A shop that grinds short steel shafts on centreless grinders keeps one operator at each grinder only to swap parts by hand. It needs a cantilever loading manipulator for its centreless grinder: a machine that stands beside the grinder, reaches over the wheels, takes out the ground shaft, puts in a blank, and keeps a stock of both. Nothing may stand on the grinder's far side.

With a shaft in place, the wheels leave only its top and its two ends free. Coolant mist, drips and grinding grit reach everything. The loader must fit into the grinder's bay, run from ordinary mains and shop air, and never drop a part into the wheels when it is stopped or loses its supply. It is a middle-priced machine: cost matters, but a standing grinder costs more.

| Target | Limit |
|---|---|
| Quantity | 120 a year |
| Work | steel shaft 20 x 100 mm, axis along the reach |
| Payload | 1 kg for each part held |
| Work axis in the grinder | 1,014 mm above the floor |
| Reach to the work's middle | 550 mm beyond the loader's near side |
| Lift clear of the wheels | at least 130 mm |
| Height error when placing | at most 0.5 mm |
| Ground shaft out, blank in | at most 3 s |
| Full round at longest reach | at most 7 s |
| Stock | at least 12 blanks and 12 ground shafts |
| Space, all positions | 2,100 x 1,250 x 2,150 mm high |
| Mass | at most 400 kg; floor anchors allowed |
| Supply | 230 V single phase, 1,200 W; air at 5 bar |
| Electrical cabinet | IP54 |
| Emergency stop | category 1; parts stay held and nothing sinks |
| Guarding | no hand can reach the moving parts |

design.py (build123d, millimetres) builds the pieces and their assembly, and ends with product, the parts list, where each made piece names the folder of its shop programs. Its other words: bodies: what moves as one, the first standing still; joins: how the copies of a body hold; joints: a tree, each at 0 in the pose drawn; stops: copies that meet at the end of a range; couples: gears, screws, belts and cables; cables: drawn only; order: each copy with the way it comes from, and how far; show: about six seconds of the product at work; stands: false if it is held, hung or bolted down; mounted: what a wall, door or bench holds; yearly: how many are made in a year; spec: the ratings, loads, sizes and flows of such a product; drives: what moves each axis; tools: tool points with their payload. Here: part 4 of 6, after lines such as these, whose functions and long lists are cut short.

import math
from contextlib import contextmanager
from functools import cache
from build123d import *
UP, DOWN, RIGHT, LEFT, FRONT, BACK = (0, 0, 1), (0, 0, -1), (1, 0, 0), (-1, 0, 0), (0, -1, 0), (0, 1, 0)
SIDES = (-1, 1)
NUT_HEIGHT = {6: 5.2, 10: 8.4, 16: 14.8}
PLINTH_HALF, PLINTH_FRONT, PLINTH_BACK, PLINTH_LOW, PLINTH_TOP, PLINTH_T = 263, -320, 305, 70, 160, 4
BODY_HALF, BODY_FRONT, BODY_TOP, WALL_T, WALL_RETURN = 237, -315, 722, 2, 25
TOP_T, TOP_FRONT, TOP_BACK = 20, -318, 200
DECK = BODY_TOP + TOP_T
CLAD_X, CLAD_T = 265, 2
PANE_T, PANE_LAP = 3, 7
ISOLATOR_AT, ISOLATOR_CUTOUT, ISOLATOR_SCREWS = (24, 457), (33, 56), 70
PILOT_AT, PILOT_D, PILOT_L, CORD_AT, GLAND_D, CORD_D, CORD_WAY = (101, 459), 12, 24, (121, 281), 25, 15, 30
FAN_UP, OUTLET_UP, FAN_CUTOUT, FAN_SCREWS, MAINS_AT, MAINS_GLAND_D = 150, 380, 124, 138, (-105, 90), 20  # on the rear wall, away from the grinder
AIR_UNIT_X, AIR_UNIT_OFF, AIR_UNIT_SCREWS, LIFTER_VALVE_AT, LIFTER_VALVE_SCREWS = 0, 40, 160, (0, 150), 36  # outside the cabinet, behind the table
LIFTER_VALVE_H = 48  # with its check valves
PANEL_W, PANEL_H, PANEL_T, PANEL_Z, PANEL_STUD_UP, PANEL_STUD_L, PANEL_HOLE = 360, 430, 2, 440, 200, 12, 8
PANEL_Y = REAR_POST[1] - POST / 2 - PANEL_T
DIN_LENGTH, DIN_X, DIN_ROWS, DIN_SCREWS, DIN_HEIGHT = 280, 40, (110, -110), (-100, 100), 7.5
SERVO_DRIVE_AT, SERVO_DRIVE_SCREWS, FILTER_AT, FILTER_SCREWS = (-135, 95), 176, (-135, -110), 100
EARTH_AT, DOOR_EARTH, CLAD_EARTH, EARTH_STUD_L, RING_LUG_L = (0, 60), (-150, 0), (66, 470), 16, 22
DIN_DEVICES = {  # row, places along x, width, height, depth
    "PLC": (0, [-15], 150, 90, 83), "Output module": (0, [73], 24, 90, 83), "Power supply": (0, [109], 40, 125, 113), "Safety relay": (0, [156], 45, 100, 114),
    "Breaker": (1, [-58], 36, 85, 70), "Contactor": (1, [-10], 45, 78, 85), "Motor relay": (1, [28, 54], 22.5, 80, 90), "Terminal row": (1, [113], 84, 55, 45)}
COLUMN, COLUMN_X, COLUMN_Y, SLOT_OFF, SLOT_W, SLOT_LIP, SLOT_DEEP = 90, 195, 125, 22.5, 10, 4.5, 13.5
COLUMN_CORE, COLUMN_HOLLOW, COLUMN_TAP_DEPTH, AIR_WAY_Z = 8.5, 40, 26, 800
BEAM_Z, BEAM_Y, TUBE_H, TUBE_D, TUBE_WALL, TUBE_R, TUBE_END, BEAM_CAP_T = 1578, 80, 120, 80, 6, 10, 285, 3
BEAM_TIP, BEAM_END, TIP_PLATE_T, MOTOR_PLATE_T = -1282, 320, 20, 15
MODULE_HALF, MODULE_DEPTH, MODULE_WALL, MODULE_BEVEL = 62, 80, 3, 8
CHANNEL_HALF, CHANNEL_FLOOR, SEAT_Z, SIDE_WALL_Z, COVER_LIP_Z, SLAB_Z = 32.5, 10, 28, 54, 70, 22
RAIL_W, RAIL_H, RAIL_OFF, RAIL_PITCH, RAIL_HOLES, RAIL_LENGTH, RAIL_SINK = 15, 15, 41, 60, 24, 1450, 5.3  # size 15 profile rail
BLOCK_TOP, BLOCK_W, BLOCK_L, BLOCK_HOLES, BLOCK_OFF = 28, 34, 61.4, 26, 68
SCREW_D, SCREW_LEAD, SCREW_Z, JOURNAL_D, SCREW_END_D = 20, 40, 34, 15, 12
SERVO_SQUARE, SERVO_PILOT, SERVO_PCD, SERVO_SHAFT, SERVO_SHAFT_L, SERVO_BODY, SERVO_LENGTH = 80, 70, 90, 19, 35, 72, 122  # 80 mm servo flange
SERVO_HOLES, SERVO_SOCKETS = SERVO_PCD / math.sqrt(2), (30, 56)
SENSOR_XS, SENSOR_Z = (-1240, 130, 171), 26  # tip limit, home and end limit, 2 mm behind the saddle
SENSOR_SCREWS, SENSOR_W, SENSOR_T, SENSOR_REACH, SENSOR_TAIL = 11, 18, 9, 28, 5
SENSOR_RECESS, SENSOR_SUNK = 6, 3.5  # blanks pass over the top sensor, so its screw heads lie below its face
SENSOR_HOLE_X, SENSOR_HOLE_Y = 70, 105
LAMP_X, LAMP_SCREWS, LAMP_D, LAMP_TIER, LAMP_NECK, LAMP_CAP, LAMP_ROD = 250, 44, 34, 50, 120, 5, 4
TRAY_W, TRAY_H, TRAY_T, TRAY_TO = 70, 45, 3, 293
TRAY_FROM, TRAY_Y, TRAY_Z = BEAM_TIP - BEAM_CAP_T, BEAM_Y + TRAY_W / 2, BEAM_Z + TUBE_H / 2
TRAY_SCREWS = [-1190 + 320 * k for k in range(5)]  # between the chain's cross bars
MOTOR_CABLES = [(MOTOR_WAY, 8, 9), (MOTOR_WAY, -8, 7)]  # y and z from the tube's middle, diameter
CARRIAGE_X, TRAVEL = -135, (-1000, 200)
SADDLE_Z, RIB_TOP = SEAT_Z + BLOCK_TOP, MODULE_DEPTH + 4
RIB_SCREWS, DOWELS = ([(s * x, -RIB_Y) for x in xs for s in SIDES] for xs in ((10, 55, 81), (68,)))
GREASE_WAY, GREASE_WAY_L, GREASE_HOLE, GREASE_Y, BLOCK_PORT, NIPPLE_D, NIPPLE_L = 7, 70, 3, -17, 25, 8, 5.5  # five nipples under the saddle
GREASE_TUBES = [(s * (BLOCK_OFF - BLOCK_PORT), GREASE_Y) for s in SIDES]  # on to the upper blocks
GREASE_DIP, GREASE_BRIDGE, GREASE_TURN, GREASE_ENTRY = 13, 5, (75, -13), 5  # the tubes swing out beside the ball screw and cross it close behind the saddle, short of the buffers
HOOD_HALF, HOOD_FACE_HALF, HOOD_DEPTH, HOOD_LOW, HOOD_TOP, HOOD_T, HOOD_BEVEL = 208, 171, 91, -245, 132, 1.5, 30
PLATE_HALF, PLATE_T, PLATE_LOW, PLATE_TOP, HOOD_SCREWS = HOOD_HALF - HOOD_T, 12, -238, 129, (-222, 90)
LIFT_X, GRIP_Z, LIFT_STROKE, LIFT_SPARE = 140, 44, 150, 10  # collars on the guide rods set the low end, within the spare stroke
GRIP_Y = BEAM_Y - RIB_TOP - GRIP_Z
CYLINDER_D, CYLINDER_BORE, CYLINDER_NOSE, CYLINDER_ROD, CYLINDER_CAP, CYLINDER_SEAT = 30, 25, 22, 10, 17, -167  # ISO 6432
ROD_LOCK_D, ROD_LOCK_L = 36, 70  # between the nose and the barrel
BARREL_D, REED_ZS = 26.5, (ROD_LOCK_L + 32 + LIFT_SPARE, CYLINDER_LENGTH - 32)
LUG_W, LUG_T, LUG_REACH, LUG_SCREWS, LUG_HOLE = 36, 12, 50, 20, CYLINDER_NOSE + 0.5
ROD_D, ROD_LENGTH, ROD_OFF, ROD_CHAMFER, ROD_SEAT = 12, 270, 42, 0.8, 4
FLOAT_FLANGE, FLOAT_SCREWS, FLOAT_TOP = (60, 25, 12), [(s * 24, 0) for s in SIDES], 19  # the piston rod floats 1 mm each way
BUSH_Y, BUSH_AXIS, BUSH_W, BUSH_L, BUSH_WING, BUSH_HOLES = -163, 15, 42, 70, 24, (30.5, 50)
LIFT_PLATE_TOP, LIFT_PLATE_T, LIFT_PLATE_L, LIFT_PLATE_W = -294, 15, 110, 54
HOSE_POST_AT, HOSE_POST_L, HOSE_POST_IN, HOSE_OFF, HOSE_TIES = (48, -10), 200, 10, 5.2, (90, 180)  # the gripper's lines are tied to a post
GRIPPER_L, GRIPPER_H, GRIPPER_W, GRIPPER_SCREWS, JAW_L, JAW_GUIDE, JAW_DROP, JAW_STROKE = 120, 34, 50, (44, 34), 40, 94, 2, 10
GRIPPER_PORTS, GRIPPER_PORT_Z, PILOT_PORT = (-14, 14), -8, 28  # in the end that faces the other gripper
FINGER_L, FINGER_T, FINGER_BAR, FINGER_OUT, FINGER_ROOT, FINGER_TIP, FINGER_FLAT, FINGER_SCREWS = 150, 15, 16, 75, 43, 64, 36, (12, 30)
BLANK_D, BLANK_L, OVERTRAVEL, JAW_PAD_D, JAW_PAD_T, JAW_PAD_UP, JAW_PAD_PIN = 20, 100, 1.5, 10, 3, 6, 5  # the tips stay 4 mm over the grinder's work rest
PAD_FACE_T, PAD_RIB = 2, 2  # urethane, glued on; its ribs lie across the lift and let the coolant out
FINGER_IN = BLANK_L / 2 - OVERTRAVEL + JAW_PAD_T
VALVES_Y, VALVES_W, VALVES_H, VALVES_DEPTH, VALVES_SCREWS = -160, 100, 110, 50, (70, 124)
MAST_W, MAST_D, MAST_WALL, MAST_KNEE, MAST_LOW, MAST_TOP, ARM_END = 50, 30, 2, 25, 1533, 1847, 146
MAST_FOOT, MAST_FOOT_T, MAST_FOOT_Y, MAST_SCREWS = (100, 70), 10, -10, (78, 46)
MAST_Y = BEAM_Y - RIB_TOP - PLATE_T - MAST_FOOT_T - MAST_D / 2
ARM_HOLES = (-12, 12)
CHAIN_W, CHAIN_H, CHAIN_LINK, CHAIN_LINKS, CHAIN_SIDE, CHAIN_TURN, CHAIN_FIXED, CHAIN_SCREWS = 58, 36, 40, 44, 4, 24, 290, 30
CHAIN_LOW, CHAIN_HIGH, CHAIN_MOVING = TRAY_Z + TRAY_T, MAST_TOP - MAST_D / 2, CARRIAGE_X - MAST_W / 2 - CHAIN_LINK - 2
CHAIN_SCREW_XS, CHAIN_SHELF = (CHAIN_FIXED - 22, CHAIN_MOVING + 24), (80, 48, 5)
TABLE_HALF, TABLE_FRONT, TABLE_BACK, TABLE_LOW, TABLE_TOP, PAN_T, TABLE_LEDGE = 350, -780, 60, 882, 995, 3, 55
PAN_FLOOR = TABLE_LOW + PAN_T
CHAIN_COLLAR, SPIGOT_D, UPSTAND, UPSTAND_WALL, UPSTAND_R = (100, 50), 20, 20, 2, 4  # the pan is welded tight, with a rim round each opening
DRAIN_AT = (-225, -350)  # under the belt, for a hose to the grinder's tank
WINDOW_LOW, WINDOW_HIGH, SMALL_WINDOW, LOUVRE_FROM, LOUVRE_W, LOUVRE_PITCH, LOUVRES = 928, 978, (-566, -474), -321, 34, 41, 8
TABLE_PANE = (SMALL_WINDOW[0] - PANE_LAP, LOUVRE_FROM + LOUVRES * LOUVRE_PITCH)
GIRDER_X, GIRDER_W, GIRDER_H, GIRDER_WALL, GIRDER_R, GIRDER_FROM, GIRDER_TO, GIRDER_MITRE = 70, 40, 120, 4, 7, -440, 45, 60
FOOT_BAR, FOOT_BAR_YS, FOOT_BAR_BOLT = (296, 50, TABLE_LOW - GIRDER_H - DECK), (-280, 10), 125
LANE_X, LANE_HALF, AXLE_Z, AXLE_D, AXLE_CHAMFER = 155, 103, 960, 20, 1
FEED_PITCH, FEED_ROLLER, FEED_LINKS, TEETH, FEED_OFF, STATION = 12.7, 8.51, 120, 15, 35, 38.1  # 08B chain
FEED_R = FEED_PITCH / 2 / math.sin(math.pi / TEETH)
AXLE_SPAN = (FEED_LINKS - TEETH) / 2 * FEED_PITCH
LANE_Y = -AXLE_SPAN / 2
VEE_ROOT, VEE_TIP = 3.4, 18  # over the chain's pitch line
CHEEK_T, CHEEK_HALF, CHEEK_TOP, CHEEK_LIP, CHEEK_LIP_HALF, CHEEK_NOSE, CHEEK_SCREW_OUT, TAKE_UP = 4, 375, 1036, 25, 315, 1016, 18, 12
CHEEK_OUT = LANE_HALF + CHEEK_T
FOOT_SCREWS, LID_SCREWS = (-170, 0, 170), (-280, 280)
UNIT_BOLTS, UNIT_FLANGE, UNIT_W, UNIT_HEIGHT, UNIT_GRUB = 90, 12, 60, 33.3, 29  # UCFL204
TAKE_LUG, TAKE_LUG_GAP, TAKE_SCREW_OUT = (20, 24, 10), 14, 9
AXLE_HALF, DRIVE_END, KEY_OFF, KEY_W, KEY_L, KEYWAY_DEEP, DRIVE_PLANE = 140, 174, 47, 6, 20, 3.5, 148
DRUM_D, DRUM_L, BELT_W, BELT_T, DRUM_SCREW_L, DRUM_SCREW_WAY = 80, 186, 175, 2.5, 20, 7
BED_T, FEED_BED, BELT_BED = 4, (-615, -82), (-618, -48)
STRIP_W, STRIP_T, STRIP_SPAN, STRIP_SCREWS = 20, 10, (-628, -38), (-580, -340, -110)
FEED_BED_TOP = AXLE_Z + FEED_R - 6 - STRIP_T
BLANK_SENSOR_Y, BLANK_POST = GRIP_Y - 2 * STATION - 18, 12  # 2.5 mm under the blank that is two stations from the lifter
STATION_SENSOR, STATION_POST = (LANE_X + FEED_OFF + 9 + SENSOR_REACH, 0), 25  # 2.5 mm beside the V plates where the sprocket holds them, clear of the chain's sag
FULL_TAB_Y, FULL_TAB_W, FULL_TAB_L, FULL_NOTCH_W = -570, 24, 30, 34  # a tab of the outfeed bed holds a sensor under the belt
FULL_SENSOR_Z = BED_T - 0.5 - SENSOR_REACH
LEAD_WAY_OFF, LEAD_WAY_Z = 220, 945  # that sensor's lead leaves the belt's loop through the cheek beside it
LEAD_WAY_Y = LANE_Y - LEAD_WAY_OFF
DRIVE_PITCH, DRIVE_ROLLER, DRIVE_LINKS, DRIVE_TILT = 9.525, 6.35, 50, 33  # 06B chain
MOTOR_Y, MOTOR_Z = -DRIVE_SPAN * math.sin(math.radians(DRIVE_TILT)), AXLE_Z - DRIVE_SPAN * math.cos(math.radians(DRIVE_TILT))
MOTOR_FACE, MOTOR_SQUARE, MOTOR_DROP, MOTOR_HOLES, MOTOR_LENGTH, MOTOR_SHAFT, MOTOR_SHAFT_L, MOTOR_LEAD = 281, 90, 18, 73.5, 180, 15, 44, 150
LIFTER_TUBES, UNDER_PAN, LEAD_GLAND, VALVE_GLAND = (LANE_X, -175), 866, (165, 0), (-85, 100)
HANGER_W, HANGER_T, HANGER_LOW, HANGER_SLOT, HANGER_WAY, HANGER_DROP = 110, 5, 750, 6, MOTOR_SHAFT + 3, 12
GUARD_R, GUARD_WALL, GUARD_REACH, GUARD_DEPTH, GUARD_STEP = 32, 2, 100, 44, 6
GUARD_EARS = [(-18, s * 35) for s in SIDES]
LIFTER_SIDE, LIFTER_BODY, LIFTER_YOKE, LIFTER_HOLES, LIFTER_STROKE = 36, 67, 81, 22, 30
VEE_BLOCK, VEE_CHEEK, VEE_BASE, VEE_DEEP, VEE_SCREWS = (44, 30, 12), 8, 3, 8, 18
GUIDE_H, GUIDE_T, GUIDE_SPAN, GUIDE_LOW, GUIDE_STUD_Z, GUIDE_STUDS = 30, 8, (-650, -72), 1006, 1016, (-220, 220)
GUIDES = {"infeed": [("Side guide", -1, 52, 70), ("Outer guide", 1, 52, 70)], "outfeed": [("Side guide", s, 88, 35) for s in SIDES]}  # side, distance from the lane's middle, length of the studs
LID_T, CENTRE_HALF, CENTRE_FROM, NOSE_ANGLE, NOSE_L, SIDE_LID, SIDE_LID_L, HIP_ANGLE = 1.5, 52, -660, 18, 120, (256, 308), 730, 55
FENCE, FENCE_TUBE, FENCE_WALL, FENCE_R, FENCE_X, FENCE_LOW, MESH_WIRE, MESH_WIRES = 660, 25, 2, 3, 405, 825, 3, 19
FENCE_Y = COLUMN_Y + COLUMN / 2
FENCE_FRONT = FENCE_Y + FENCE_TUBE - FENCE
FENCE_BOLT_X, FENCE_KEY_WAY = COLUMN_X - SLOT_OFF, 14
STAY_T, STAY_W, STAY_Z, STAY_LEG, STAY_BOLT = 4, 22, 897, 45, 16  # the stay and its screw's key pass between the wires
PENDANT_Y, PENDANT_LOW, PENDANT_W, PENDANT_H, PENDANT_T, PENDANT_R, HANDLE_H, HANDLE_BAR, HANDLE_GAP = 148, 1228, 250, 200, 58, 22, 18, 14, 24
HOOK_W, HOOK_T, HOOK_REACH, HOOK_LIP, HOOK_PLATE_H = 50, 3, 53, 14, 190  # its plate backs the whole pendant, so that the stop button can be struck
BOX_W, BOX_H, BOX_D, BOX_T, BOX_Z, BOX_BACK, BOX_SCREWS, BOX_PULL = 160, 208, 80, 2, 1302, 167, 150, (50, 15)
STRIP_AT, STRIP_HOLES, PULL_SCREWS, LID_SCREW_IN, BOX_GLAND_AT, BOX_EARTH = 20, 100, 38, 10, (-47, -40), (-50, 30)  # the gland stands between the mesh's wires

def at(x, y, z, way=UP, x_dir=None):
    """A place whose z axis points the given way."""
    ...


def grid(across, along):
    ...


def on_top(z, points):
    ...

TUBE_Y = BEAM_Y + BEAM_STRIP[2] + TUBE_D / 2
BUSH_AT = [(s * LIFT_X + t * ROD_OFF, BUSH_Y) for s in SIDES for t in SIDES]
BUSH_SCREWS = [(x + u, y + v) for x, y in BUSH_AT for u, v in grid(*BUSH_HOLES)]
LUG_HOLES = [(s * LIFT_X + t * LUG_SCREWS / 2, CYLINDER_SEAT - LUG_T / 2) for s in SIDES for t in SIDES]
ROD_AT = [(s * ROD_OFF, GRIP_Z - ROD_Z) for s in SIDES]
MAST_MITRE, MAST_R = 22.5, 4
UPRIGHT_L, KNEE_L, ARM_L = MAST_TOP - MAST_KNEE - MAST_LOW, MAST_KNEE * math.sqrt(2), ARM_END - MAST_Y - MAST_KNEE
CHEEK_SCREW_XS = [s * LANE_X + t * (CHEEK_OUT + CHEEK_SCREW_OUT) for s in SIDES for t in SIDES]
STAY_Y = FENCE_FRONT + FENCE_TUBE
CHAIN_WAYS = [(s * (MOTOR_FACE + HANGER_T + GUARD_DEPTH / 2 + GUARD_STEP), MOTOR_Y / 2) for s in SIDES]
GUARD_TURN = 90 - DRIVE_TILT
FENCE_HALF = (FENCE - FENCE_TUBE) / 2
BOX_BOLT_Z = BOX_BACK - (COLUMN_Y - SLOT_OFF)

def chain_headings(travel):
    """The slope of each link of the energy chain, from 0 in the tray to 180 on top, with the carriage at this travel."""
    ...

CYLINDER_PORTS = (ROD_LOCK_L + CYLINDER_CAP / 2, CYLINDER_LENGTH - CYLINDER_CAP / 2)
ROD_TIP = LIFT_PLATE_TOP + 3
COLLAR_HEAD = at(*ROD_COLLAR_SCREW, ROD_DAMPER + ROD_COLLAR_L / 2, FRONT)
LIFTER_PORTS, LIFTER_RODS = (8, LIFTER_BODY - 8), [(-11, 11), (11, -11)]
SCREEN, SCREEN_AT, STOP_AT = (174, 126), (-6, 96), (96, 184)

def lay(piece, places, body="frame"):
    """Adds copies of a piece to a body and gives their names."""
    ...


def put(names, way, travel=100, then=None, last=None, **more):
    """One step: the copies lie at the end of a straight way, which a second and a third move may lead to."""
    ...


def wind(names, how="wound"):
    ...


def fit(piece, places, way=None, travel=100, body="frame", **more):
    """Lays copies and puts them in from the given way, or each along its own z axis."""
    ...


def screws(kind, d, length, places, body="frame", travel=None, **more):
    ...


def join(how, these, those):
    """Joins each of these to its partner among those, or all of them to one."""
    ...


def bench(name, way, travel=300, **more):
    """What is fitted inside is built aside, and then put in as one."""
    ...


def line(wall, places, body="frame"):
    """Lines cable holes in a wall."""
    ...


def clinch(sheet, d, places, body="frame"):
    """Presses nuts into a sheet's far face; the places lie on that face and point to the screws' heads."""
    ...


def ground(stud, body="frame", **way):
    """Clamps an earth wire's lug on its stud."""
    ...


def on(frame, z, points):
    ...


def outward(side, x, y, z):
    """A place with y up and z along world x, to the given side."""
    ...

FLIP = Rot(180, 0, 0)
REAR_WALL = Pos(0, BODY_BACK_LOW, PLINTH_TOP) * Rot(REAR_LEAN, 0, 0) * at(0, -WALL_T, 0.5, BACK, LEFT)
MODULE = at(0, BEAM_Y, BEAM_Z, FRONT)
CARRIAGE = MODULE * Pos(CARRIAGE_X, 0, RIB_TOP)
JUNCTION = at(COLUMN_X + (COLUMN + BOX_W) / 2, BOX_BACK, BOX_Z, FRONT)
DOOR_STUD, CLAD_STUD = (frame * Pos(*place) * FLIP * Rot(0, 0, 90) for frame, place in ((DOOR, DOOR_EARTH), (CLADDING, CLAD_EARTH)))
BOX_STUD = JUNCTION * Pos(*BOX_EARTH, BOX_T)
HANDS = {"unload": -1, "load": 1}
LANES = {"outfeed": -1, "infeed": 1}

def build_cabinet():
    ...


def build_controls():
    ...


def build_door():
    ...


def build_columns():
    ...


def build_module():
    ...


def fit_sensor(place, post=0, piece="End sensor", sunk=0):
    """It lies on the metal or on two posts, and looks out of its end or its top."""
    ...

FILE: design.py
def build_lift(hand, side):
    """The bushes go on with the rods in them, and the floating flange is screwed down last, so that nothing binds."""
    x, lift = CARRIAGE_X + side * LIFT_X, f"{hand} lift"
    lug, plate = Pos(x, GRIP_Y, BEAM_Z + CYLINDER_SEAT), Pos(x, GRIP_Y, BEAM_Z + LIFT_PLATE_TOP)
    gripper, inward = plate * Pos(0, 0, -LIFT_PLATE_T), Rot(0, 0, 90 + side * 90)
    case, post = gripper * inward, plate * Pos(-side * HOSE_POST_AT[0], HOSE_POST_AT[1]) * inward
    jaws = {f"{hand} left jaw": gripper * Rot(0, 0, 180), f"{hand} right jaw": gripper}
    with bench(f"{hand} cylinder", FRONT):
        fit("Cylinder lug", [lug], body="carriage")
        barrel = put(lay("Lift cylinder", [lug], "carriage") + lay("Piston rod", [Pos(x, GRIP_Y, BEAM_Z + ROD_TIP)], lift), UP, 200)[:1]
        fit("Nose nut", [lug * at(0, 0, -LUG_T, DOWN, BACK)], travel=150, body="carriage")
        reeds = [lug * Pos(0, 0, z) for z in REED_ZS]
        join("clamp", wind(lay("Switch band", reeds, "carriage"), "tied"), barrel)
        fit("Reed switch", reeds, FRONT, body="carriage")
        fit("Throttle elbow", [lug * at(0, -CYLINDER_D / 2, z, FRONT, (-side, 0, 0)) for z in CYLINDER_PORTS], body="carriage")
        fit("Lock elbow", [lug * at(0, -ROD_LOCK_D / 2, ROD_LOCK_L / 2, FRONT, (-side, 0, 0))], body="carriage")
        fit("Rod nut", [plate * Pos(0, 0, FLOAT_TOP)], DOWN, body=lift)
        put(lay("Floating flange", [plate], lift) + lay("Floating nut", [plate], lift), DOWN)
    screws("Cap screw", 6, 16, [CARRIAGE * at(u, v, 6.5, DOWN) for u, v in LUG_HOLES if u * side > 0], "carriage")
    with bench(f"{hand} hand", DOWN, 10, then=(0, -200, 0)):
        fit("Lift plate", [plate], body=lift)
        rods = fit("Guide rod", on(plate, -ROD_SEAT, ROD_AT), body=lift)
        screws("Cap screw", 6, 16, [plate * at(u, v, 6.5 - LIFT_PLATE_T, DOWN) for u, v in ROD_AT], lift)
        put(lay("Gripper", [case], lift) + [lay(piece, [place], jaw)[0] for piece, (jaw, place) in zip(("Left jaw", "Right jaw"), jaws.items())], DOWN)
        screws("Cap screw", 5, 25, on(plate, 0, grid(*GRIPPER_SCREWS)), lift)
        for piece, y in zip(("Check elbow", "Run tee"), GRIPPER_PORTS):  # the check valve shuts the closing air in until the opening line lifts it
            fit(piece, [case * at(GRIPPER_L / 2, y, GRIPPER_PORT_Z, RIGHT, UP)], travel=20, body=lift)
        for jaw, place in jaws.items():
            root = place * Pos(0, 0, -GRIPPER_H - JAW_DROP)
            finger = fit("Finger", [root], DOWN, body=jaw)
            screws("Cap screw", 5, 25, [root * at(u, 0, -FINGER_BAR, DOWN) for u in FINGER_SCREWS], jaw)
            grip = root * at(FINGER_IN, 0, JAW_PAD_UP - FINGER_L, LEFT)
            pad = fit("Jaw pad", [grip], travel=20, body=jaw)
            join("press", pad, finger)
            join("glue", fit("Pad face", [grip * Pos(0, 0, JAW_PAD_T - PAD_FACE_T)], travel=20, body=jaw), pad)
        stud = screws("Stud", 6, HOSE_POST_L, [post * Pos(0, 0, HOSE_POST_L - HOSE_POST_IN)], lift, 20)
        fit("Nut M6", [post], travel=HOSE_POST_L, body=lift)
        join("tie", wind(lay("Cable tie", [post * Pos(0, 0, z) for z in HOSE_TIES], lift), "tied"), stud)
        fit("Ball bush", on(CARRIAGE, PLATE_T, [(u, v) for u, v in BUSH_AT if u * side > 0]), UP, 200, "carriage")
        stops = on(plate, BUSH_Y + (BUSH_L + LIFT_STROKE) / 2 - LIFT_PLATE_TOP, ROD_AT)
        collars = [put(lay("Rod collar", [stop], lift) + lay("Rod damper", [stop], lift), UP)[0] for stop in stops]
        screws("Cap screw", 4, 10, [stop * COLLAR_HEAD for stop in stops], lift)
        join("clamp", rods, collars)
    screws("Cap screw", 4, 35, on(CARRIAGE, PLATE_T + BUSH_WING, [(u, v) for u, v in BUSH_SCREWS if u * side > 0]), "carriage")
    screws("Cap screw", 5, 25, on(plate, FLOAT_FLANGE[2], FLOAT_SCREWS), lift)


def build_carriage():
    fit("Carriage plate", [CARRIAGE], body="carriage")
    screws("Cap screw", 6, 16, on(CARRIAGE, PLATE_T - 6.5, RIB_SCREWS), "carriage")
    for hand, side in HANDS.items():
        build_lift(hand, side)
    valves, foot = CARRIAGE * Pos(0, VALVES_Y, PLATE_T), CARRIAGE * Pos(0, MAST_FOOT_Y, PLATE_T)
    fit("Valve terminal", [valves], body="carriage")
    screws("Cap screw", 4, 12, on(valves, 3, grid(*VALVES_SCREWS)), "carriage")
    upright = at(CARRIAGE_X, MAST_Y, MAST_LOW, LEFT, UP)
    knee = upright * Pos(UPRIGHT_L, 0) * Rot(0, 0, 2 * MAST_MITRE)
    arm = knee * Pos(KNEE_L, 0) * Rot(0, 0, 2 * MAST_MITRE)
    with bench("upright", FRONT):
        row = [fit(piece, [place], way, body="carriage")[0] for piece, place, way in (("Upright foot", foot, BACK), ("Upright", upright, FRONT), ("Upright knee", knee, UP), ("Upright arm", arm, BACK))]
        join("weld", row[:-1], row[1:])
        join("weld", fit("Chain shelf", [Pos(CARRIAGE_X - MAST_W / 2, TRAY_Y, CHAIN_HIGH)], DOWN, body="carriage"), ["Upright arm-1"])
        line(["Upright arm-1"], [at(CARRIAGE_X - MAST_W / 2, TRAY_Y + y, MAST_TOP, LEFT) for y in ARM_HOLES], "carriage")
        join("press", fit("Arm cap", [arm * at(ARM_L, 0, 0, RIGHT, UP)], travel=20, body="carriage"), ["Upright arm-1"])
    screws("Cap screw", 6, 20, on(foot, MAST_FOOT_T, grid(*MAST_SCREWS)), "carriage")
    fit("Carriage cover", [CARRIAGE * Pos(0, 0, HOOD_DEPTH - HOOD_T)], travel=150, body="carriage")
    screws("Button screw", 4, 10, [CARRIAGE * at(s * HOOD_HALF, y, PLATE_T / 2, (s, 0, 0)) for s in SIDES for y in HOOD_SCREWS], "carriage")


ROLLING = range(22, CHAIN_LINKS)  # the energy chain's links that leave the tray within the carriage's travel
LINK_BODIES = ["frame" if k < ROLLING[0] else f"link {k}" for k in range(CHAIN_LINKS)]
LINK_PLACES, pivot = [], Vector(CHAIN_FIXED, TRAY_Y, CHAIN_LOW + CHAIN_H / 2)
for heading in chain_headings(0):
    LINK_PLACES.append(Pos(pivot) * Rot(0, heading, 0) * Rot(0, 0, 180))
    pivot = (LINK_PLACES[-1] * Pos(CHAIN_LINK, 0)).position


def build_beam_top():
    lamp = MODULE * at(LAMP_X, MODULE_HALF, SLAB_Z, BACK)
    tiers = [lay(piece, [lamp * Pos(0, 0, LAMP_NECK + k * LAMP_TIER)])[0] for k, piece in enumerate(("Green tier", "Yellow tier", "Red tier", "Lamp cap"))]
    put(lay("Lamp base", [lamp]) + tiers, UP)
    screws("Cap screw", 4, 10, on(lamp, 4, [(s * LAMP_SCREWS / 2, 0) for s in SIDES]))
    fit("Chain tray", [Pos(0, TRAY_Y, TRAY_Z)], BACK)
    screws("Button screw", 5, 8, on_top(CHAIN_LOW, [(x, TRAY_Y) for x in TRAY_SCREWS]))
    join("press", fit("Tray bush", [Pos(COLUMN_X, TRAY_Y, CHAIN_LOW)], travel=20), ["Chain tray-1"])
    links = [lay({0: "Fixed link", 2: "Entry link"}.get(k, "Chain link"), [place], LINK_BODIES[k])[0] for k, place in enumerate(LINK_PLACES)]
    for alternate in (links[::2], links[1::2], lay("Chain bracket", [Pos(CHAIN_MOVING, TRAY_Y, CHAIN_HIGH)], "carriage")):
        wind(alternate, "opened")  # their cheeks spring apart and snap over the next pins
    screws("Button screw", 5, 12, on_top(CHAIN_LOW + 3, [(CHAIN_SCREW_XS[0], TRAY_Y + s * CHAIN_SCREWS / 2) for s in SIDES]))
    screws("Button screw", 5, 8, on_top(CHAIN_HIGH + 3, [(CHAIN_SCREW_XS[1], TRAY_Y + s * CHAIN_SCREWS / 2) for s in SIDES]), "carriage")


def lock_sprocket(place, length, key_top, body):
    screws("Set screw", 6, length, [place * at(key_top + length, 0, KEY_OFF - FEED_OFF, RIGHT)], body)


def fit_key(sprocket, body, **more):
    fit("Key", [sprocket * Pos(AXLE_D / 2 - KEYWAY_DEEP, 0, KEY_OFF - FEED_OFF)], Plane(sprocket).x_dir, body=body, **more)


KEY_TOP = AXLE_D / 2 - KEYWAY_DEEP + KEY_W


def build_axle(side, piece, body, y, key):
    x, bolts = side * LANE_X, [(t * UNIT_BOLTS / 2, 0) for t in SIDES]
    axis, units = at(x, y, AXLE_Z, (side, 0, 0), key), [at(x + s * CHEEK_OUT, y, AXLE_Z, (s, 0, 0), UP) for s in SIDES]
    hubs = [at(x + s * FEED_OFF, y, AXLE_Z, (s, 0, 0), key) for s in SIDES]
    screws("Hex bolt", 10, 25, [place for unit in units for place in on(unit * FLIP, CHEEK_T, bolts)], then=(0, 300 if y == 0 else -300, 0))
    wheels = fit("Feed sprocket", hubs, UP, body=body) if side > 0 else fit("Belt drum", [axis], BACK if y == 0 else FRONT, body=body)
    fit(piece, [axis], travel=350, body=body)
    if side > 0:
        for s, wheel, hub in zip(SIDES, wheels, hubs):
            fit_key(hub, body, aside={wheel: [-s * 30, 0, 0]})
            lock_sprocket(hub, 10, KEY_TOP, body)
    else:
        screws("Set screw", 6, DRUM_SCREW_L, [axis * at(AXLE_D / 2 - KEYWAY_DEEP + DRUM_SCREW_L, 0, s * KEY_OFF, RIGHT) for s in SIDES], body, 60)
    for unit in units:
        insert = unit * Rot(0, 0, 90)
        put(lay("Bearing unit", [unit]) + lay("Bearing insert", [insert], body), Plane(unit).z_dir)
        fit("Nut M10", on(unit, UNIT_FLANGE, bolts), travel=20)
        screws("Set screw", 6, 5, [insert * at(AXLE_D / 2 + 5, 0, UNIT_GRUB, RIGHT)], body, then=Plane(unit).z_dir * 100)


FULL_SENSOR = at(-LANE_X, FULL_TAB_Y - 2 * BED_T, AXLE_Z + DRUM_D / 2 - BED_T + FULL_SENSOR_Z, FRONT)


def build_conveyor(lane, side):
    x = side * LANE_X
    with bench(lane, UP):
        bed = fit(f"{lane.title()} bed", [Pos(x, 0, (FEED_BED_TOP if side > 0 else AXLE_Z + DRUM_D / 2) - BED_T)])
        plates = fit("Conveyor cheek", [outward(s, x + s * LANE_HALF, LANE_Y, AXLE_Z) for s in SIDES])
        join("weld", plates, bed)
        line([plates[side < 0]], [at(x - side * LANE_HALF, LEAD_WAY_Y, LEAD_WAY_Z, (side, 0, 0))])
        lugs = [at(x + s * CHEEK_OUT, UNIT_W / 2 + TAKE_LUG_GAP - AXLE_SPAN, AXLE_Z, BACK, (s, 0, 0)) for s in SIDES]
        join("weld", [fit("Take-up lug", [lug], Plane(lug).x_dir)[0] for lug in lugs], plates)
        fit("Nut M6", [lug * Pos(TAKE_SCREW_OUT, 0, TAKE_LUG[2]) for lug in lugs])
        screws("Hex bolt", 6, 40, [lug * Pos(TAKE_SCREW_OUT, 0, 40 - TAKE_LUG_GAP) for lug in lugs])
        if side < 0:
            fit_sensor(FULL_SENSOR)
        build_axle(side, "Drive shaft", f"{lane} shaft", 0, UP)
        build_axle(side, "Idler shaft", f"{lane} idler", -AXLE_SPAN, DOWN)
        hub = at(x + side * DRIVE_PLANE, 0, AXLE_Z, (side, 0, 0), UP)
        fit_key(hub, f"{lane} shaft")
        fit("Drive sprocket", [hub], body=f"{lane} shaft")
        lock_sprocket(hub, 5, KEY_TOP, f"{lane} shaft")
        if side > 0:
            fit("Wear strip", on_top(FEED_BED_TOP, [(x + s * FEED_OFF, 0) for s in SIDES]))
            screws("Cap screw", 4, 10, on_top(FEED_BED_TOP + STRIP_T - 4.5, [(x + s * FEED_OFF, y) for s in SIDES for y in STRIP_SCREWS]))
            fit_sensor(Pos(x, BLANK_SENSOR_Y, FEED_BED_TOP), BLANK_POST, "Top sensor", SENSOR_SUNK)
            line(bed, on_top(FEED_BED_TOP, [LIFTER_TUBES]))
        for piece, s, gap, length in GUIDES[lane]:
            studs = [(x + s * (gap + 0.2), LANE_Y + y) for y in GUIDE_STUDS]
            with bench(f"{lane} guide {s}", (-s, 0, 0), 40, then=(0, 0, 100)):
                fit(piece, [Pos(x + s * (gap + GUIDE_T / 2) - GUIDE_T / 2, 0, GUIDE_LOW) if piece == "Side guide" else at(x + gap, 0, GUIDE_STUD_Z, RIGHT)])
                screws("Stud", 6, length, [at(u + s * length, v, GUIDE_STUD_Z, (s, 0, 0)) for u, v in studs])
                fit("Nut M6", [at(x + s * (LANE_HALF - NUT_HEIGHT[6]), v, GUIDE_STUD_Z, (s, 0, 0)) for _, v in studs])
            fit("Nut M6", [at(x + s * CHEEK_OUT, v, GUIDE_STUD_Z, (s, 0, 0)) for _, v in studs], travel=30)
        wind(lay("Feed chain", [outward(-1, x + s * FEED_OFF, 0, AXLE_Z) for s in SIDES]) if side > 0 else lay("Belt", [outward(-1, x, 0, AXLE_Z)]))
    screws("Button screw", 4, 8, [at(u, LANE_Y + y, TABLE_LOW, DOWN) for u in CHEEK_SCREW_XS if u * side > 0 for y in FOOT_SCREWS])


GAP_ANGLE = 180 - DRIVE_TILT  # of a tooth gap on the drive sprocket, from the line to the motor


def build_conveyor_drive(lane, side):
    motor, body = outward(side, side * MOTOR_FACE, MOTOR_Y, MOTOR_Z), f"{lane} motor"
    spindle = motor * Rot(0, 0, 90 - side * 180 / TEETH)
    put(lay(f"{lane.title()} motor", [motor]) + lay(f"{lane.title()} motor shaft", [spindle], body), DOWN, HANGER_DROP, then=(0, -HANGER_W, 0), last=(side * 300, 0, 0))
    screws("Cap screw", 6, 16, on(motor * Pos(0, -MOTOR_DROP), HANGER_T, grid(MOTOR_HOLES, MOTOR_HOLES)))
    hub = spindle * Pos(0, 0, LANE_X + DRIVE_PLANE - MOTOR_FACE)
    fit("Motor sprocket", [hub], body=body)
    screws("Set screw", 6, 8, [hub * at(MOTOR_SHAFT / 2 + 2 + 8, 0, KEY_OFF - FEED_OFF, RIGHT)], body, then=(side * 100, 0, 0))
    wind(lay("Drive chain", [outward(-1, side * (LANE_X + DRIVE_PLANE), 0, AXLE_Z) * Rot(0, 0, -GUARD_TURN)]))
    guard = motor * Pos(0, 0, HANGER_T) * Rot(0, 0, 90 - side * DRIVE_TILT)
    fit("Chain guard", [guard], travel=GUARD_STEP + 0.5, then=Plane(guard).x_dir * -55, last=(side * 200, 0, 0))
    screws("Button screw", 4, 8, on(guard, 4, GUARD_EARS))


def build_table():
    with bench("table", FRONT, 900):
        pan = fit("Table pan", [Pos(0, 0, TABLE_LOW)])
        clinch(pan, 6, [at(TABLE_HALF - PAN_T, STAY_Y + STAY_BOLT, STAY_Z, RIGHT)])
        girders = fit("Girder", [at(s * GIRDER_X, 0, TABLE_LOW - GIRDER_H / 2, RIGHT) for s in SIDES], DOWN)
        join("weld", girders + fit("Motor hanger", [at(s * (MOTOR_FACE + HANGER_T / 2) - HANGER_T / 2, MOTOR_Y, MOTOR_Z, RIGHT) for s in SIDES], DOWN), pan)
        spigots = fit("Pan spigot", [Pos(*LIFTER_TUBES, PAN_FLOOR), at(*DRAIN_AT, TABLE_LOW, DOWN)])
        join("weld", spigots + fit("Chain collar", [at(x, y, PAN_FLOOR, RIGHT, UP) for x, y in CHAIN_WAYS], UP, 150), pan)
        for bar in fit("Foot bar", on_top(DECK, [(0, y) for y in FOOT_BAR_YS]), DOWN):
            join("weld", girders, [bar])
        join("glue", fit("Table pane", [at(TABLE_HALF - PAN_T - PANE_T, sum(TABLE_PANE) / 2, (WINDOW_LOW + WINDOW_HIGH) / 2, RIGHT)], UP), pan)
        line(spigots[:1], on_top(PAN_FLOOR + UPSTAND, [LIFTER_TUBES]))
        line(pan, [at(*LIFTER_TUBES, TABLE_LOW, DOWN)])
        fit_sensor(at(*STATION_SENSOR, PAN_FLOOR, UP, BACK), STATION_POST)
        lifter = Pos(LANE_X, GRIP_Y, PAN_FLOOR)
        put(lay("Lifter", [lifter]) + lay("Lifter yoke", [lifter], "lifter"), UP)
        screws("Button screw", 5, 10, on(lifter * FLIP, PAN_T, grid(LIFTER_HOLES, LIFTER_HOLES)))
        fit("Small elbow", [lifter * at(0, -LIFTER_SIDE / 2, z, FRONT, way) for z, way in zip(LIFTER_PORTS, (UP, RIGHT))], travel=20)
        fit("Vee block", [lifter * Pos(0, 0, LIFTER_YOKE)], body="lifter")
        screws("Cap screw", 4, 10, on(lifter, LIFTER_YOKE + VEE_BASE, [(0, s * VEE_SCREWS / 2) for s in SIDES]), "lifter")
        for lane, side in LANES.items():
            build_conveyor(lane, side)
        fit("Centre cover", [Pos(0, 0, CHEEK_TOP)])
        fit("Side cover", [Pos(0, LANE_Y, CHEEK_TOP) * Rot(0, 0, turn) for turn in (180, 0)])
        screws("Button screw", 4, 6, on_top(CHEEK_TOP + LID_T, [(x, LANE_Y + y) for x in CHEEK_SCREW_XS for y in LID_SCREWS]))
    for y, way in zip(FOOT_BAR_YS, (-600, 300)):
        bolts = [(s * FOOT_BAR_BOLT, y) for s in SIDES]
        fit("Washer M10", on_top(DECK + FOOT_BAR[2], bolts), travel=10, then=(0, way, 0))
        screws("Hex bolt", 10, 40, on_top(DECK + FOOT_BAR[2] + 2, bolts), then=(0, way, 0))
    for lane, side in LANES.items():
        build_conveyor_drive(lane, side)


def build_junction_box():
    strip, ears = JUNCTION * Pos(STRIP_AT, 0, BOX_T), [(0, s * STRIP_HOLES / 2) for s in SIDES]
    lid_screws = [JUNCTION * at(0, s * BOX_H / 2, BOX_D - LID_SCREW_IN, (0, s, 0)) for s in SIDES]
    with bench("junction box", RIGHT):
        box = fit("Junction box", [JUNCTION])
        clinch(box, 4, on(strip, -BOX_T, ears) + [place * Pos(0, 0, -BOX_T) for place in lid_screws])
        join("weld", fit("Earth stud", [BOX_STUD]), box)
        ground(BOX_STUD)
        fit("Mains gland", [JUNCTION * Pos(*BOX_GLAND_AT) * FLIP])
        fit("Mains gland nut", on(JUNCTION, BOX_T, [BOX_GLAND_AT]))
    screws("Button screw", 8, 14, [JUNCTION * at(BOX_T - BOX_W / 2, s * BOX_SCREWS / 2, BOX_BOLT_Z, RIGHT) for s in SIDES])
    line(box, [at(COLUMN_X + COLUMN / 2 + BOX_T, COLUMN_Y, BOX_Z, RIGHT)])
    fit("Terminal strip", [strip])
    screws("Button screw", 4, 8, on(strip, 3, ears))
    lid = JUNCTION * Pos(0, 0, BOX_D)
    with bench("junction lid", FRONT, 40):
        fit("Junction lid", [lid])
        fit("Lid pull", on(lid, LID_T, [BOX_PULL]))
        screws("Button screw", 4, 8, [lid * at(BOX_PULL[0], BOX_PULL[1] + s * PULL_SCREWS / 2, 0, DOWN) for s in SIDES])
    screws("Button screw", 4, 6, [place * Pos(0, 0, LID_T) for place in lid_screws])


def build_guard():
    middle = FENCE_LOW + FENCE / 2
    side, rear = at(FENCE_X + FENCE_TUBE / 2, FENCE_FRONT + FENCE / 2, middle, RIGHT), at(FENCE_X - FENCE / 2, FENCE_Y + FENCE_TUBE / 2, middle, FRONT)
    with bench("guard", BACK, 800):
        frames = []
        for panel, bottom, top in ((rear, "Bottom rail", "Top rail"), (side, "Guard bar", "Guard bar")):
            turns = ((bottom, Rot(0, 0, 0)), ("Guard bar", Rot(0, 0, 90)), (top, FLIP), ("Guard bar", Rot(0, 0, -90)))
            way = BACK if panel is rear else RIGHT
            bars = [fit(piece, [panel * turn * Pos(0, -FENCE_HALF)], way)[0] for piece, turn in turns]
            join("weld", bars, bars[1:] + bars[:1])
            join("weld", bars, fit("Mesh", [panel], way))
            frames.append(bars)
        join("weld", [frames[0][1]], [frames[1][1]])
        join("weld", fit("Guard stay", [at(TABLE_HALF + 2 * STAY_T, STAY_Y, STAY_Z, BACK)], LEFT), [frames[1][3]])
        hook = fit("Pendant hook", [at(FENCE_X + FENCE_TUBE, PENDANT_Y, PENDANT_LOW, RIGHT)])
        join("weld", hook, [frames[1][1]])
    screws("Cap screw", 8, 14, [at(s * FENCE_BOLT_X, FENCE_Y + FENCE_WALL, middle + t * FENCE_HALF, BACK) for s in SIDES for t in SIDES], travel=50)
    screws("Button screw", 6, 12, [at(TABLE_HALF + STAY_T, STAY_Y + STAY_BOLT, STAY_Z, RIGHT)])
    pendant = at(FENCE_X + FENCE_TUBE + HOOK_T, PENDANT_Y, PENDANT_LOW, RIGHT)
    parts = [lay(piece, [pendant])[0] for piece in ("Pendant", "Pendant screen", "Left keys", "Right keys", "Top keys")]
    parts += lay("Stop collar", on(pendant, PENDANT_T, [STOP_AT])) + lay("Stop button", on(pendant, PENDANT_T + 1, [STOP_AT]))
    put(parts, UP, HOOK_T + HOOK_LIP + 1, then=(100, 0, 0))
    join("rests", parts[:1], hook)


def lay_work():
    high = AXLE_Z + FEED_R + VEE_ROOT + BLANK_D / math.sqrt(2)
    blanks = fit("Blank", [at(LANE_X, GRIP_Y - k * STATION, high, RIGHT) for k in range(1, 16)], UP, 40)
    for chain in ("Feed chain-1", "Feed chain-2"):
        join("rests", blanks, [chain])
    join("rests", fit("Ground shaft", [at(-LANE_X, GRIP_Y - 25 * k, AXLE_Z + DRUM_D / 2 + BELT_T + BLANK_D / 2, RIGHT) for k in range(1, 9)], UP, 40), ["Belt-1"])


for build in (build_cabinet, build_controls, build_door, build_columns, build_module, build_carriage, build_table, build_beam_top, build_junction_box, build_guard, lay_work):
    build()



def run(d, *corners, body="frame"):
    """Points and headings of a cable that runs straight between corners and rounds each at a little over three diameters."""
    points = [Vector(corner) for corner in corners]
    ways = [(b - a).normalized() for a, b in zip(points, points[1:])]
    marks = [(points[0], ways[0])]
    for corner, before, after in zip(points[1:], ways, ways[1:]):
        lead = 3.3 * d * math.tan(math.radians(before.get_angle(after)) / 2)
        marks += [(corner - before * lead, before), (corner + after * lead, after)]
    return [[body, [round(v, 1) for v in point], [round(v, 3) for v in way]] for point, way in [*marks, (points[-1], ways[-1])]]


def cable(d, finish, *corners, body="frame"):
    return {"d": d, "finish": finish, "through": run(d, *corners, body=body)}


def terminal(piece, x, end, copy=0, deep=28):
    """A place on a rail device's upper (1) or lower (-1) end, x from its middle and deep before the plate."""
    row, xs, _, height, _ = DIN_DEVICES[piece]
    return xs[copy] + x, PANEL_Y - deep, PANEL_Z + DIN_ROWS[row] + end * height / 2


def landing(place, z):
    """The last two corners of a wire that comes to a terminal along the height z."""
    return (*place[:2], z), place


def wire(d, finish, start, end, z):
    return cable(d, finish, *landing(start, z)[::-1], *landing(end, z))


def drive_plug(dx, dz, ahead, z):
    """The last three corners of a cable that comes along the height z to a plug on the drive's face."""
    return [(DRIVE_X + dx, DRIVE_FACE - y, height) for y, height in ((ahead, z), (ahead, DRIVE_Z + dz), (0, DRIVE_Z + dz))]


def shaft_way(side, dx, dy, *heights):
    """Corners inside a column."""
    return [(side * COLUMN_X + dx, COLUMN_Y + dy, z) for z in heights]


def through_chain(d, finish, start, shaft, lane, mast_x):
    """From the cabinet up the right column, along the energy chain, and down the upright to the valve terminal."""
    y, level, x = TRAY_Y + lane, CHAIN_LOW + CHAIN_H / 2, CARRIAGE_X + mast_x
    fixed = run(d, *start, *shaft_way(1, *shaft, level), (COLUMN_X - 75, y, level), (COLUMN_X - 115, y, level))
    middles = [(body, Plane(place * Pos(CHAIN_LINK / 2, -lane))) for body, place in zip(LINK_BODIES, LINK_PLACES)][ROLLING[0] - 1:]
    rolling = [[body, [round(v, 1) for v in link.origin], [round(v, 3) for v in link.x_dir]] for body, link in middles]
    moving = run(d, (CHAIN_MOVING, y, MAST_TOP), (x, y, MAST_TOP), (x, MAST_Y + MAST_KNEE, MAST_TOP), (x, MAST_Y, MAST_TOP - MAST_KNEE), (x, MAST_Y, VALVES_Z + VALVES_H / 2), body="carriage")
    return {"d": d, "finish": finish, "through": fixed + rolling + moving}


POWER, SIGNAL, AIR, EARTH, GREASE = "black rubber", "grey rubber", "blue rubber", "green-yellow rubber", "white plastic"
LOFT, DUCT, CELLAR = 684, 436, 250  # heights of the cable runs above, between and below the rail devices
VALVES_Z, VALVES_FACE = BEAM_Z + VALVES_Y, BEAM_Y - RIB_TOP - PLATE_T - VALVES_DEPTH
DRIVE_X, DRIVE_Z, DRIVE_FACE = SERVO_DRIVE_AT[0], PANEL_Z + SERVO_DRIVE_AT[1], PANEL_Y - 159
FILTER_X, FILTER_Z, SWITCH_X, WALL_X, STRIP_X = FILTER_AT[0], PANEL_Z + FILTER_AT[1], CLAD_X - 55, BODY_HALF - WALL_T, COLUMN_X + (COLUMN + BOX_W) / 2 + STRIP_AT - 20
AIR_Y, AIR_Z, VALVE_Z = TOP_BACK + AIR_UNIT_OFF, BODY_TOP + TOP_T / 2, DECK + 18
MAINS_IN = [tuple((REAR_WALL * Pos(*MAINS_AT, z)).position) for z in (60, -60)]
FAN_LEAD = [tuple((REAR_WALL * Pos(50, FAN_UP + 50, z)).position) for z in (-40, -60)]
SENSOR_BACK, SENSOR_LEVEL = BEAM_Y - SENSOR_Z + SENSOR_TAIL, BEAM_Z - MODULE_HALF - SENSOR_T / 2
DOOR_LUG, CLAD_LUG = (tuple((stud * Pos(RING_LUG_L, 0, 3.5)).position) for stud in (DOOR_STUD, CLAD_STUD))
FLOOR_RUN, LAMP_LEAD, FULL_LEAD = PLINTH_TOP + 8, CHAIN_LOW + CHAIN_H / 2, (FULL_SENSOR * Pos(0, -SENSOR_TAIL, SENSOR_T / 2)).position
SPIGOT_LEADS, PAN_RUN, SPIGOT_ARCH = ((0, -3.5), (3.2, -2), (-3.2, -2)), PAN_FLOOR + 2, PAN_FLOOR + UPSTAND + 15
STATION_LEVEL, STATION_DROP_X, STATION_CROSS_Y = PAN_FLOOR + STATION_POST + SENSOR_T / 2, STATION_SENSOR[0] + 17, LIFTER_TUBES[1] - 55
FULL_DROP_X = LANE_X - LANE_HALF + 15


def under_chain(y, place):
    """A lead lies on the pan's floor where it crosses under a feed chain at y, and rises between the chains to its place in the spigot."""
    x, rise = LANE_X + place[0], LIFTER_TUBES[1] - 25
    return [(x, y, PAN_RUN), (x, rise, PAN_RUN), (x, rise, SPIGOT_ARCH)]


TABLE_LEADS = [  # the first corners of the leads of the blank, station and outfeed sensors
    [(LANE_X, BLANK_SENSOR_Y - SENSOR_TAIL, FEED_BED_TOP + BLANK_POST + SENSOR_T / 2)],
    [(STATION_SENSOR[0] + SENSOR_TAIL, STATION_SENSOR[1], STATION_LEVEL), *[(STATION_DROP_X, STATION_SENSOR[1], z) for z in (STATION_LEVEL, PAN_RUN)],
     (STATION_DROP_X, STATION_CROSS_Y, PAN_RUN), *under_chain(STATION_CROSS_Y, SPIGOT_LEADS[1])],
    [tuple(FULL_LEAD), (-LANE_X, FULL_LEAD.Y, LEAD_WAY_Z), *[(s * FULL_DROP_X, LEAD_WAY_Y, LEAD_WAY_Z) for s in SIDES],
     (FULL_DROP_X, LEAD_WAY_Y, PAN_RUN), *under_chain(LEAD_WAY_Y, SPIGOT_LEADS[2])]]

CABLES = [
    # mains
    cable(10, POWER, *MAINS_IN, (MAINS_IN[0][0] + 8, PANEL_Y + 45, 190), *landing(terminal("Terminal row", 18, -1, deep=16), 190)),

    cable(7, POWER, *landing(terminal("Terminal row", 30, 1, deep=16), ISOLATOR_AT[1] - 15)[::-1], (DIN_X + 103, ISOLATOR_AT[0], ISOLATOR_AT[1] - 15), (SWITCH_X, ISOLATOR_AT[0], ISOLATOR_AT[1] - 15)),
    cable(7, POWER, (SWITCH_X, ISOLATOR_AT[0], ISOLATOR_AT[1] + 12), (100, ISOLATOR_AT[0], ISOLATOR_AT[1] + 12), *landing(terminal("Breaker", 0, 1, deep=42), DUCT + 14)),
    wire(5, POWER, terminal("Breaker", -9, -1), (FILTER_X + 14, PANEL_Y - 25, FILTER_Z - 40), CELLAR + 10),
    wire(5, POWER, (FILTER_X + 14, PANEL_Y - 25, FILTER_Z + 40), terminal("Contactor", -12, 1), DUCT - 30),
    wire(4, POWER, (FILTER_X - 14, PANEL_Y - 25, FILTER_Z + 40), terminal("Power supply", 0, -1), DUCT - 8),
    cable(5, POWER, *landing(terminal("Contactor", -12, -1), CELLAR - 5)[::-1], *drive_plug(-12, -55, 30, CELLAR - 5)),
    *[wire(4, POWER, terminal("Contactor", 12 * k, -1), terminal("Motor relay", 4, -1, 1 - k), CELLAR + 12 * k) for k in (0, 1)],
    cable(3, EARTH, *landing(terminal("Terminal row", 33, -1, deep=16), PLINTH_TOP + 20)[::-1], (EARTH_AT[0] + 60, EARTH_AT[1], PLINTH_TOP + 3.5), (EARTH_AT[0] + RING_LUG_L, EARTH_AT[1], PLINTH_TOP + 3.5)),
    cable(3, EARTH, *landing(terminal("Terminal row", 39, 1, deep=16), CLAD_LUG[2] - 20)[::-1], (DIN_X + 112, CLAD_LUG[1], CLAD_LUG[2] - 20), *landing(CLAD_LUG, CLAD_LUG[2] - 20)),
    {"d": 3, "finish": EARTH, "through": run(3, *landing(terminal("Terminal row", 28, -1, deep=16), FLOOR_RUN)[::-1], (DIN_X + 101, -60, FLOOR_RUN), (DOOR_LUG[0], -230, FLOOR_RUN), (DOOR_LUG[0], -260, FLOOR_RUN + 10))
     + [["frame", [DOOR_LUG[0], -280, CELLAR], list(UP)]] + run(3, *landing(DOOR_LUG, DOOR_LUG[2] - 15), body="door")},
    cable(3, EARTH, *[tuple((BOX_STUD * Pos(x, 0, 3.5)).position) for x in (RING_LUG_L, STRIP_AT - 20 - BOX_EARTH[0])]),
    # stop circuit
    wire(4, SIGNAL, terminal("Power supply", 0, 1), terminal("Safety relay", -14, 1), 632),
    wire(4, SIGNAL, terminal("Safety relay", 5, -1, deep=66), terminal("Contactor", 12, 1, deep=66), DUCT - 18),
    wire(4, SIGNAL, terminal("Safety relay", 16, -1), terminal("Terminal row", -10, 1), DUCT - 40),
    wire(4, SIGNAL, terminal("Safety relay", -14, 1, deep=56), terminal("Output module", 6, 1, deep=56), 632),
    cable(5, SIGNAL, *landing(terminal("Safety relay", 0, 1, deep=80), 624)[::-1], *drive_plug(14, -4, 62, 624)),
    cable(4, SIGNAL, (STRIP_X, BOX_BACK - 24, BOX_Z), (COLUMN_X + 75, COLUMN_Y - 3.2, BOX_Z), *shaft_way(1, 12, -3.2, BOX_Z, 640), *landing(terminal("Safety relay", 12, 1), 640)),
    # 24 V and signals
    wire(4, SIGNAL, terminal("Power supply", -10, 1, deep=12), terminal("PLC", 65, 1, deep=12), 632),
    wire(4, SIGNAL, terminal("Power supply", 12, -1), terminal("Terminal row", -28, 1), DUCT - 28),
    wire(6, SIGNAL, terminal("PLC", 65, -1, deep=12), terminal("Terminal row", 12, 1, deep=12), DUCT + 25),
    wire(4, SIGNAL, terminal("PLC", 55, -1, deep=58), terminal("Output module", 0, -1, deep=58), DUCT + 52),
    *[wire(3, SIGNAL, terminal("Output module", -5 + 10 * k, -1, deep=42), terminal("Motor relay", -5, 1, k, 42), DUCT + 20 - 10 * k) for k in (0, 1)],
    cable(6, SIGNAL, *landing(terminal("PLC", -65, 1), 640)[::-1], (DRIVE_X + 60, DRIVE_FACE - 52, 640), *drive_plug(14, 8, 52, 640)),
    cable(4, SIGNAL, *FAN_LEAD, (FAN_LEAD[0][0], PANEL_Y + 20, CELLAR - 50), (FAN_LEAD[0][0], PANEL_Y - 50, CELLAR - 55), (175, PANEL_Y - 50, CELLAR - 55), (175, PANEL_Y - 50, DUCT + 34),
          *landing(terminal("Power supply", 14, -1, deep=50), DUCT + 34)),
    cable(3, SIGNAL, (CLAD_X - PILOT_L, *PILOT_AT), (WALL_X - 30, *PILOT_AT), (WALL_X - 50, PANEL_Y - 80, PILOT_AT[1]), *landing(terminal("Power supply", 14, -1, deep=80), PILOT_AT[1])),
    cable(4, SIGNAL, (AIR_UNIT_X + 24, AIR_Y - 13, AIR_Z + 42), (AIR_UNIT_X + 24, TOP_BACK - 10, AIR_Z + 42), (VALVE_GLAND[0] - 2.5, TOP_BACK - 10, AIR_Z + 42),
          *[(VALVE_GLAND[0] - 2.5, VALVE_GLAND[1], z) for z in (AIR_Z + 42, 622)], *landing(terminal("PLC", -44, 1, deep=48), 622)),
    cable(4, SIGNAL, *[(x, LIFTER_VALVE_AT[1], VALVE_Z) for x in (LIFTER_VALVE_AT[0] - 40, VALVE_GLAND[0] + 2.5)], *[(VALVE_GLAND[0] + 2.5, VALVE_GLAND[1], z) for z in (VALVE_Z, 664)],
          *landing(terminal("Output module", -6, 1, deep=48), 664)),
    cable(CORD_D, POWER, (465, 235, PENDANT_LOW), (465, 244, 1052), (465, 276, 830), (465, 272, 712), (458, 170, 625), (446, 125, 530), (415, CORD_AT[0], 380),
          (372, CORD_AT[0], 315), (320, *CORD_AT), (170, *CORD_AT)),
    cable(6, SIGNAL, (170, *CORD_AT), (160, CORD_AT[0], CORD_AT[1]), *landing(terminal("Terminal row", 5, -1), CORD_AT[1] - 6)),  # the cord's cores, out of their sheath
    cable(6, SIGNAL, (STRIP_X, BOX_BACK - 17, BOX_Z), (COLUMN_X + 75, COLUMN_Y + 2.2, BOX_Z), *shaft_way(1, 6, 2.2, BOX_Z, 650), (150, PANEL_Y - 12, 650), *landing(terminal("PLC", 50, 1, deep=12), 650)),
    cable(10, SIGNAL, *[tuple((JUNCTION * Pos(x, BOX_GLAND_AT[1], z)).position) for x, z in ((STRIP_AT, BOX_T + 25), (STRIP_AT, 62), (BOX_GLAND_AT[0], 62), (BOX_GLAND_AT[0], -60))]),  # on to the grinder
    cable(5, SIGNAL, (LAMP_X + 15, BEAM_Y - SLAB_Z, LAMP_LEAD), (TRAY_TO + 23, BEAM_Y - SLAB_Z, LAMP_LEAD), (TRAY_TO + 23, TRAY_Y, LAMP_LEAD), *shaft_way(1, 9, -10, LAMP_LEAD, LOFT - 14),
          *landing(terminal("PLC", 40, 1, deep=40), LOFT - 14)),
    # sensors: the two limits go to the drive, the others to the PLC
    cable(4, SIGNAL, (SENSOR_XS[0], SENSOR_BACK, SENSOR_LEVEL), (SENSOR_XS[0], SENSOR_BACK + 11, SENSOR_LEVEL), (SENSOR_XS[0], SENSOR_HOLE_Y, SENSOR_LEVEL - 24), (SENSOR_XS[0], SENSOR_HOLE_Y, BEAM_Z - 30),
          *shaft_way(-1, 0, -13, BEAM_Z - 30, LOFT + 20), *drive_plug(14, 32, 36, LOFT + 20)),
    *[cable(4, SIGNAL, (x, SENSOR_BACK, SENSOR_LEVEL), (x, SENSOR_BACK + 14, SENSOR_LEVEL - 5 * k), (SENSOR_HOLE_X + 20, SENSOR_BACK + 14, SENSOR_LEVEL - 5 * k), (SENSOR_HOLE_X + 2.5 - 5 * k, SENSOR_HOLE_Y, SENSOR_LEVEL - 24),
            (SENSOR_HOLE_X + 2.5 - 5 * k, SENSOR_HOLE_Y, BEAM_Z - 34 + 6 * k), *shaft_way(1, -6 + 6 * k, 12, BEAM_Z - 34 + 6 * k, LOFT + 22 - 8 * k), *end)
      for k, (x, end) in enumerate(zip(SENSOR_XS[1:], (landing(terminal("PLC", 10, 1), LOFT + 22), [(110, COLUMN_Y + 12, LOFT + 14), *drive_plug(14, 22, 43, LOFT + 14)])))],
    *[cable(3, SIGNAL, *lead, *[(LANE_X + dx, LIFTER_TUBES[1] + dy, z) for z in (lead[-1][2], UNDER_PAN - 5)], *[(LEAD_GLAND[0] + dx, LEAD_GLAND[1], z) for z in (UNDER_PAN - 5, LOFT - 2 - 5 * k)],
            *landing(terminal("PLC", -10 - 8 * k, 1), LOFT - 2 - 5 * k)) for k, (lead, (dx, dy)) in enumerate(zip(TABLE_LEADS, SPIGOT_LEADS))],
    # motors
    *[cable(d, finish, (BEAM_END + socket, BEAM_Y - SCREW_Z + SERVO_SQUARE / 2 + 10, BEAM_Z + z), (BEAM_END + socket, TUBE_Y + y, BEAM_Z + z), (75 - COLUMN_X, TUBE_Y + y, BEAM_Z + z),
            *shaft_way(-1, dx, 3, BEAM_Z + z, LOFT), *drive_plug(*plug, LOFT))
      for (y, z, d), finish, socket, dx, plug in zip(MOTOR_CABLES, (POWER, SIGNAL), SERVO_SOCKETS, (-7, 7), ((-12, -15, 45), (14, 45, 28)))],
    *[cable(7, POWER, (side * (MOTOR_FACE - MOTOR_LEAD), MOTOR_Y, MOTOR_Z - MOTOR_DROP - 44), (side * (MOTOR_FACE - MOTOR_LEAD), MOTOR_Y, DUCT - 35), *landing(terminal("Motor relay", 4, 1, k, 60), DUCT - 35))
      for k, side in enumerate(SIDES)],
    through_chain(9, SIGNAL, [*landing(terminal("Output module", 0, 1), LOFT)[::-1], *shaft_way(1, -3, -12, LOFT)], (-3, -12), -12, 5),  # its plug is at the valves; its open cores are drawn in from there
    # air
    through_chain(8, AIR, [(AIR_UNIT_X + 44, AIR_Y + 8, AIR_Z), *[(AIR_UNIT_X + 90, y, z) for y, z in ((AIR_Y + 8, AIR_Z), (AIR_Y + 8, AIR_WAY_Z), (COLUMN_Y, AIR_WAY_Z))], *shaft_way(1, -3, 0, AIR_WAY_Z)], (-4, -3), 12, 15),
    cable(6, AIR, (AIR_UNIT_X + 44, AIR_Y - 6, AIR_Z + 12), (AIR_UNIT_X + 70, AIR_Y - 6, AIR_Z + 12), *[(LIFTER_VALVE_AT[0] + x, LIFTER_VALVE_AT[1], VALVE_Z) for x in (70, 40)]),
    *[cable(4, AIR, *start, *[(LANE_X + 2.2 * s, LIFTER_TUBES[1] + 2, z) for z in (start[-1][2], UNDER_PAN)], (110 + 2.2 * s, TABLE_BACK + 10 + 3 * s, UNDER_PAN),
            *[(LIFTER_VALVE_AT[0] + 12 * s, LIFTER_VALVE_AT[1], z) for z in (UNDER_PAN, DECK + LIFTER_VALVE_H)])
      for s, y in zip(SIDES, [GRIP_Y - LIFTER_SIDE / 2 - 9] * 2)
      for start in [[(LANE_X, y, PAN_FLOOR + LIFTER_PORTS[0] + 14), (LANE_X, y, PAN_FLOOR + 40)] if s < 0 else [(LANE_X + 14, y, PAN_FLOOR + LIFTER_PORTS[1]), (LANE_X + 32, y, PAN_FLOOR + LIFTER_PORTS[1])]]],
]


def grease_tube(side, port):
    """From its port in the saddle to the outer end cap of an upper block."""
    cap_x, cap_y = side * (BLOCK_OFF + BLOCK_PORT), RAIL_OFF - BLOCK_W / 2 + 0.5
    bridge = [(side * GREASE_TURN[0], GREASE_TURN[1]), (cap_x, cap_y - GREASE_ENTRY), (cap_x, cap_y)]
    corners = [(*port, 0), (*port, GREASE_DIP), *((x, y, GREASE_BRIDGE) for x, y in bridge)]
    return cable(GREASE_HOLE, GREASE, *[tuple((MODULE * Pos(CARRIAGE_X + x, y, SADDLE_Z - z)).position) for x, y, z in corners], body="carriage")


CABLES += [grease_tube(side, port) for side, port in zip(SIDES, GREASE_TUBES)]
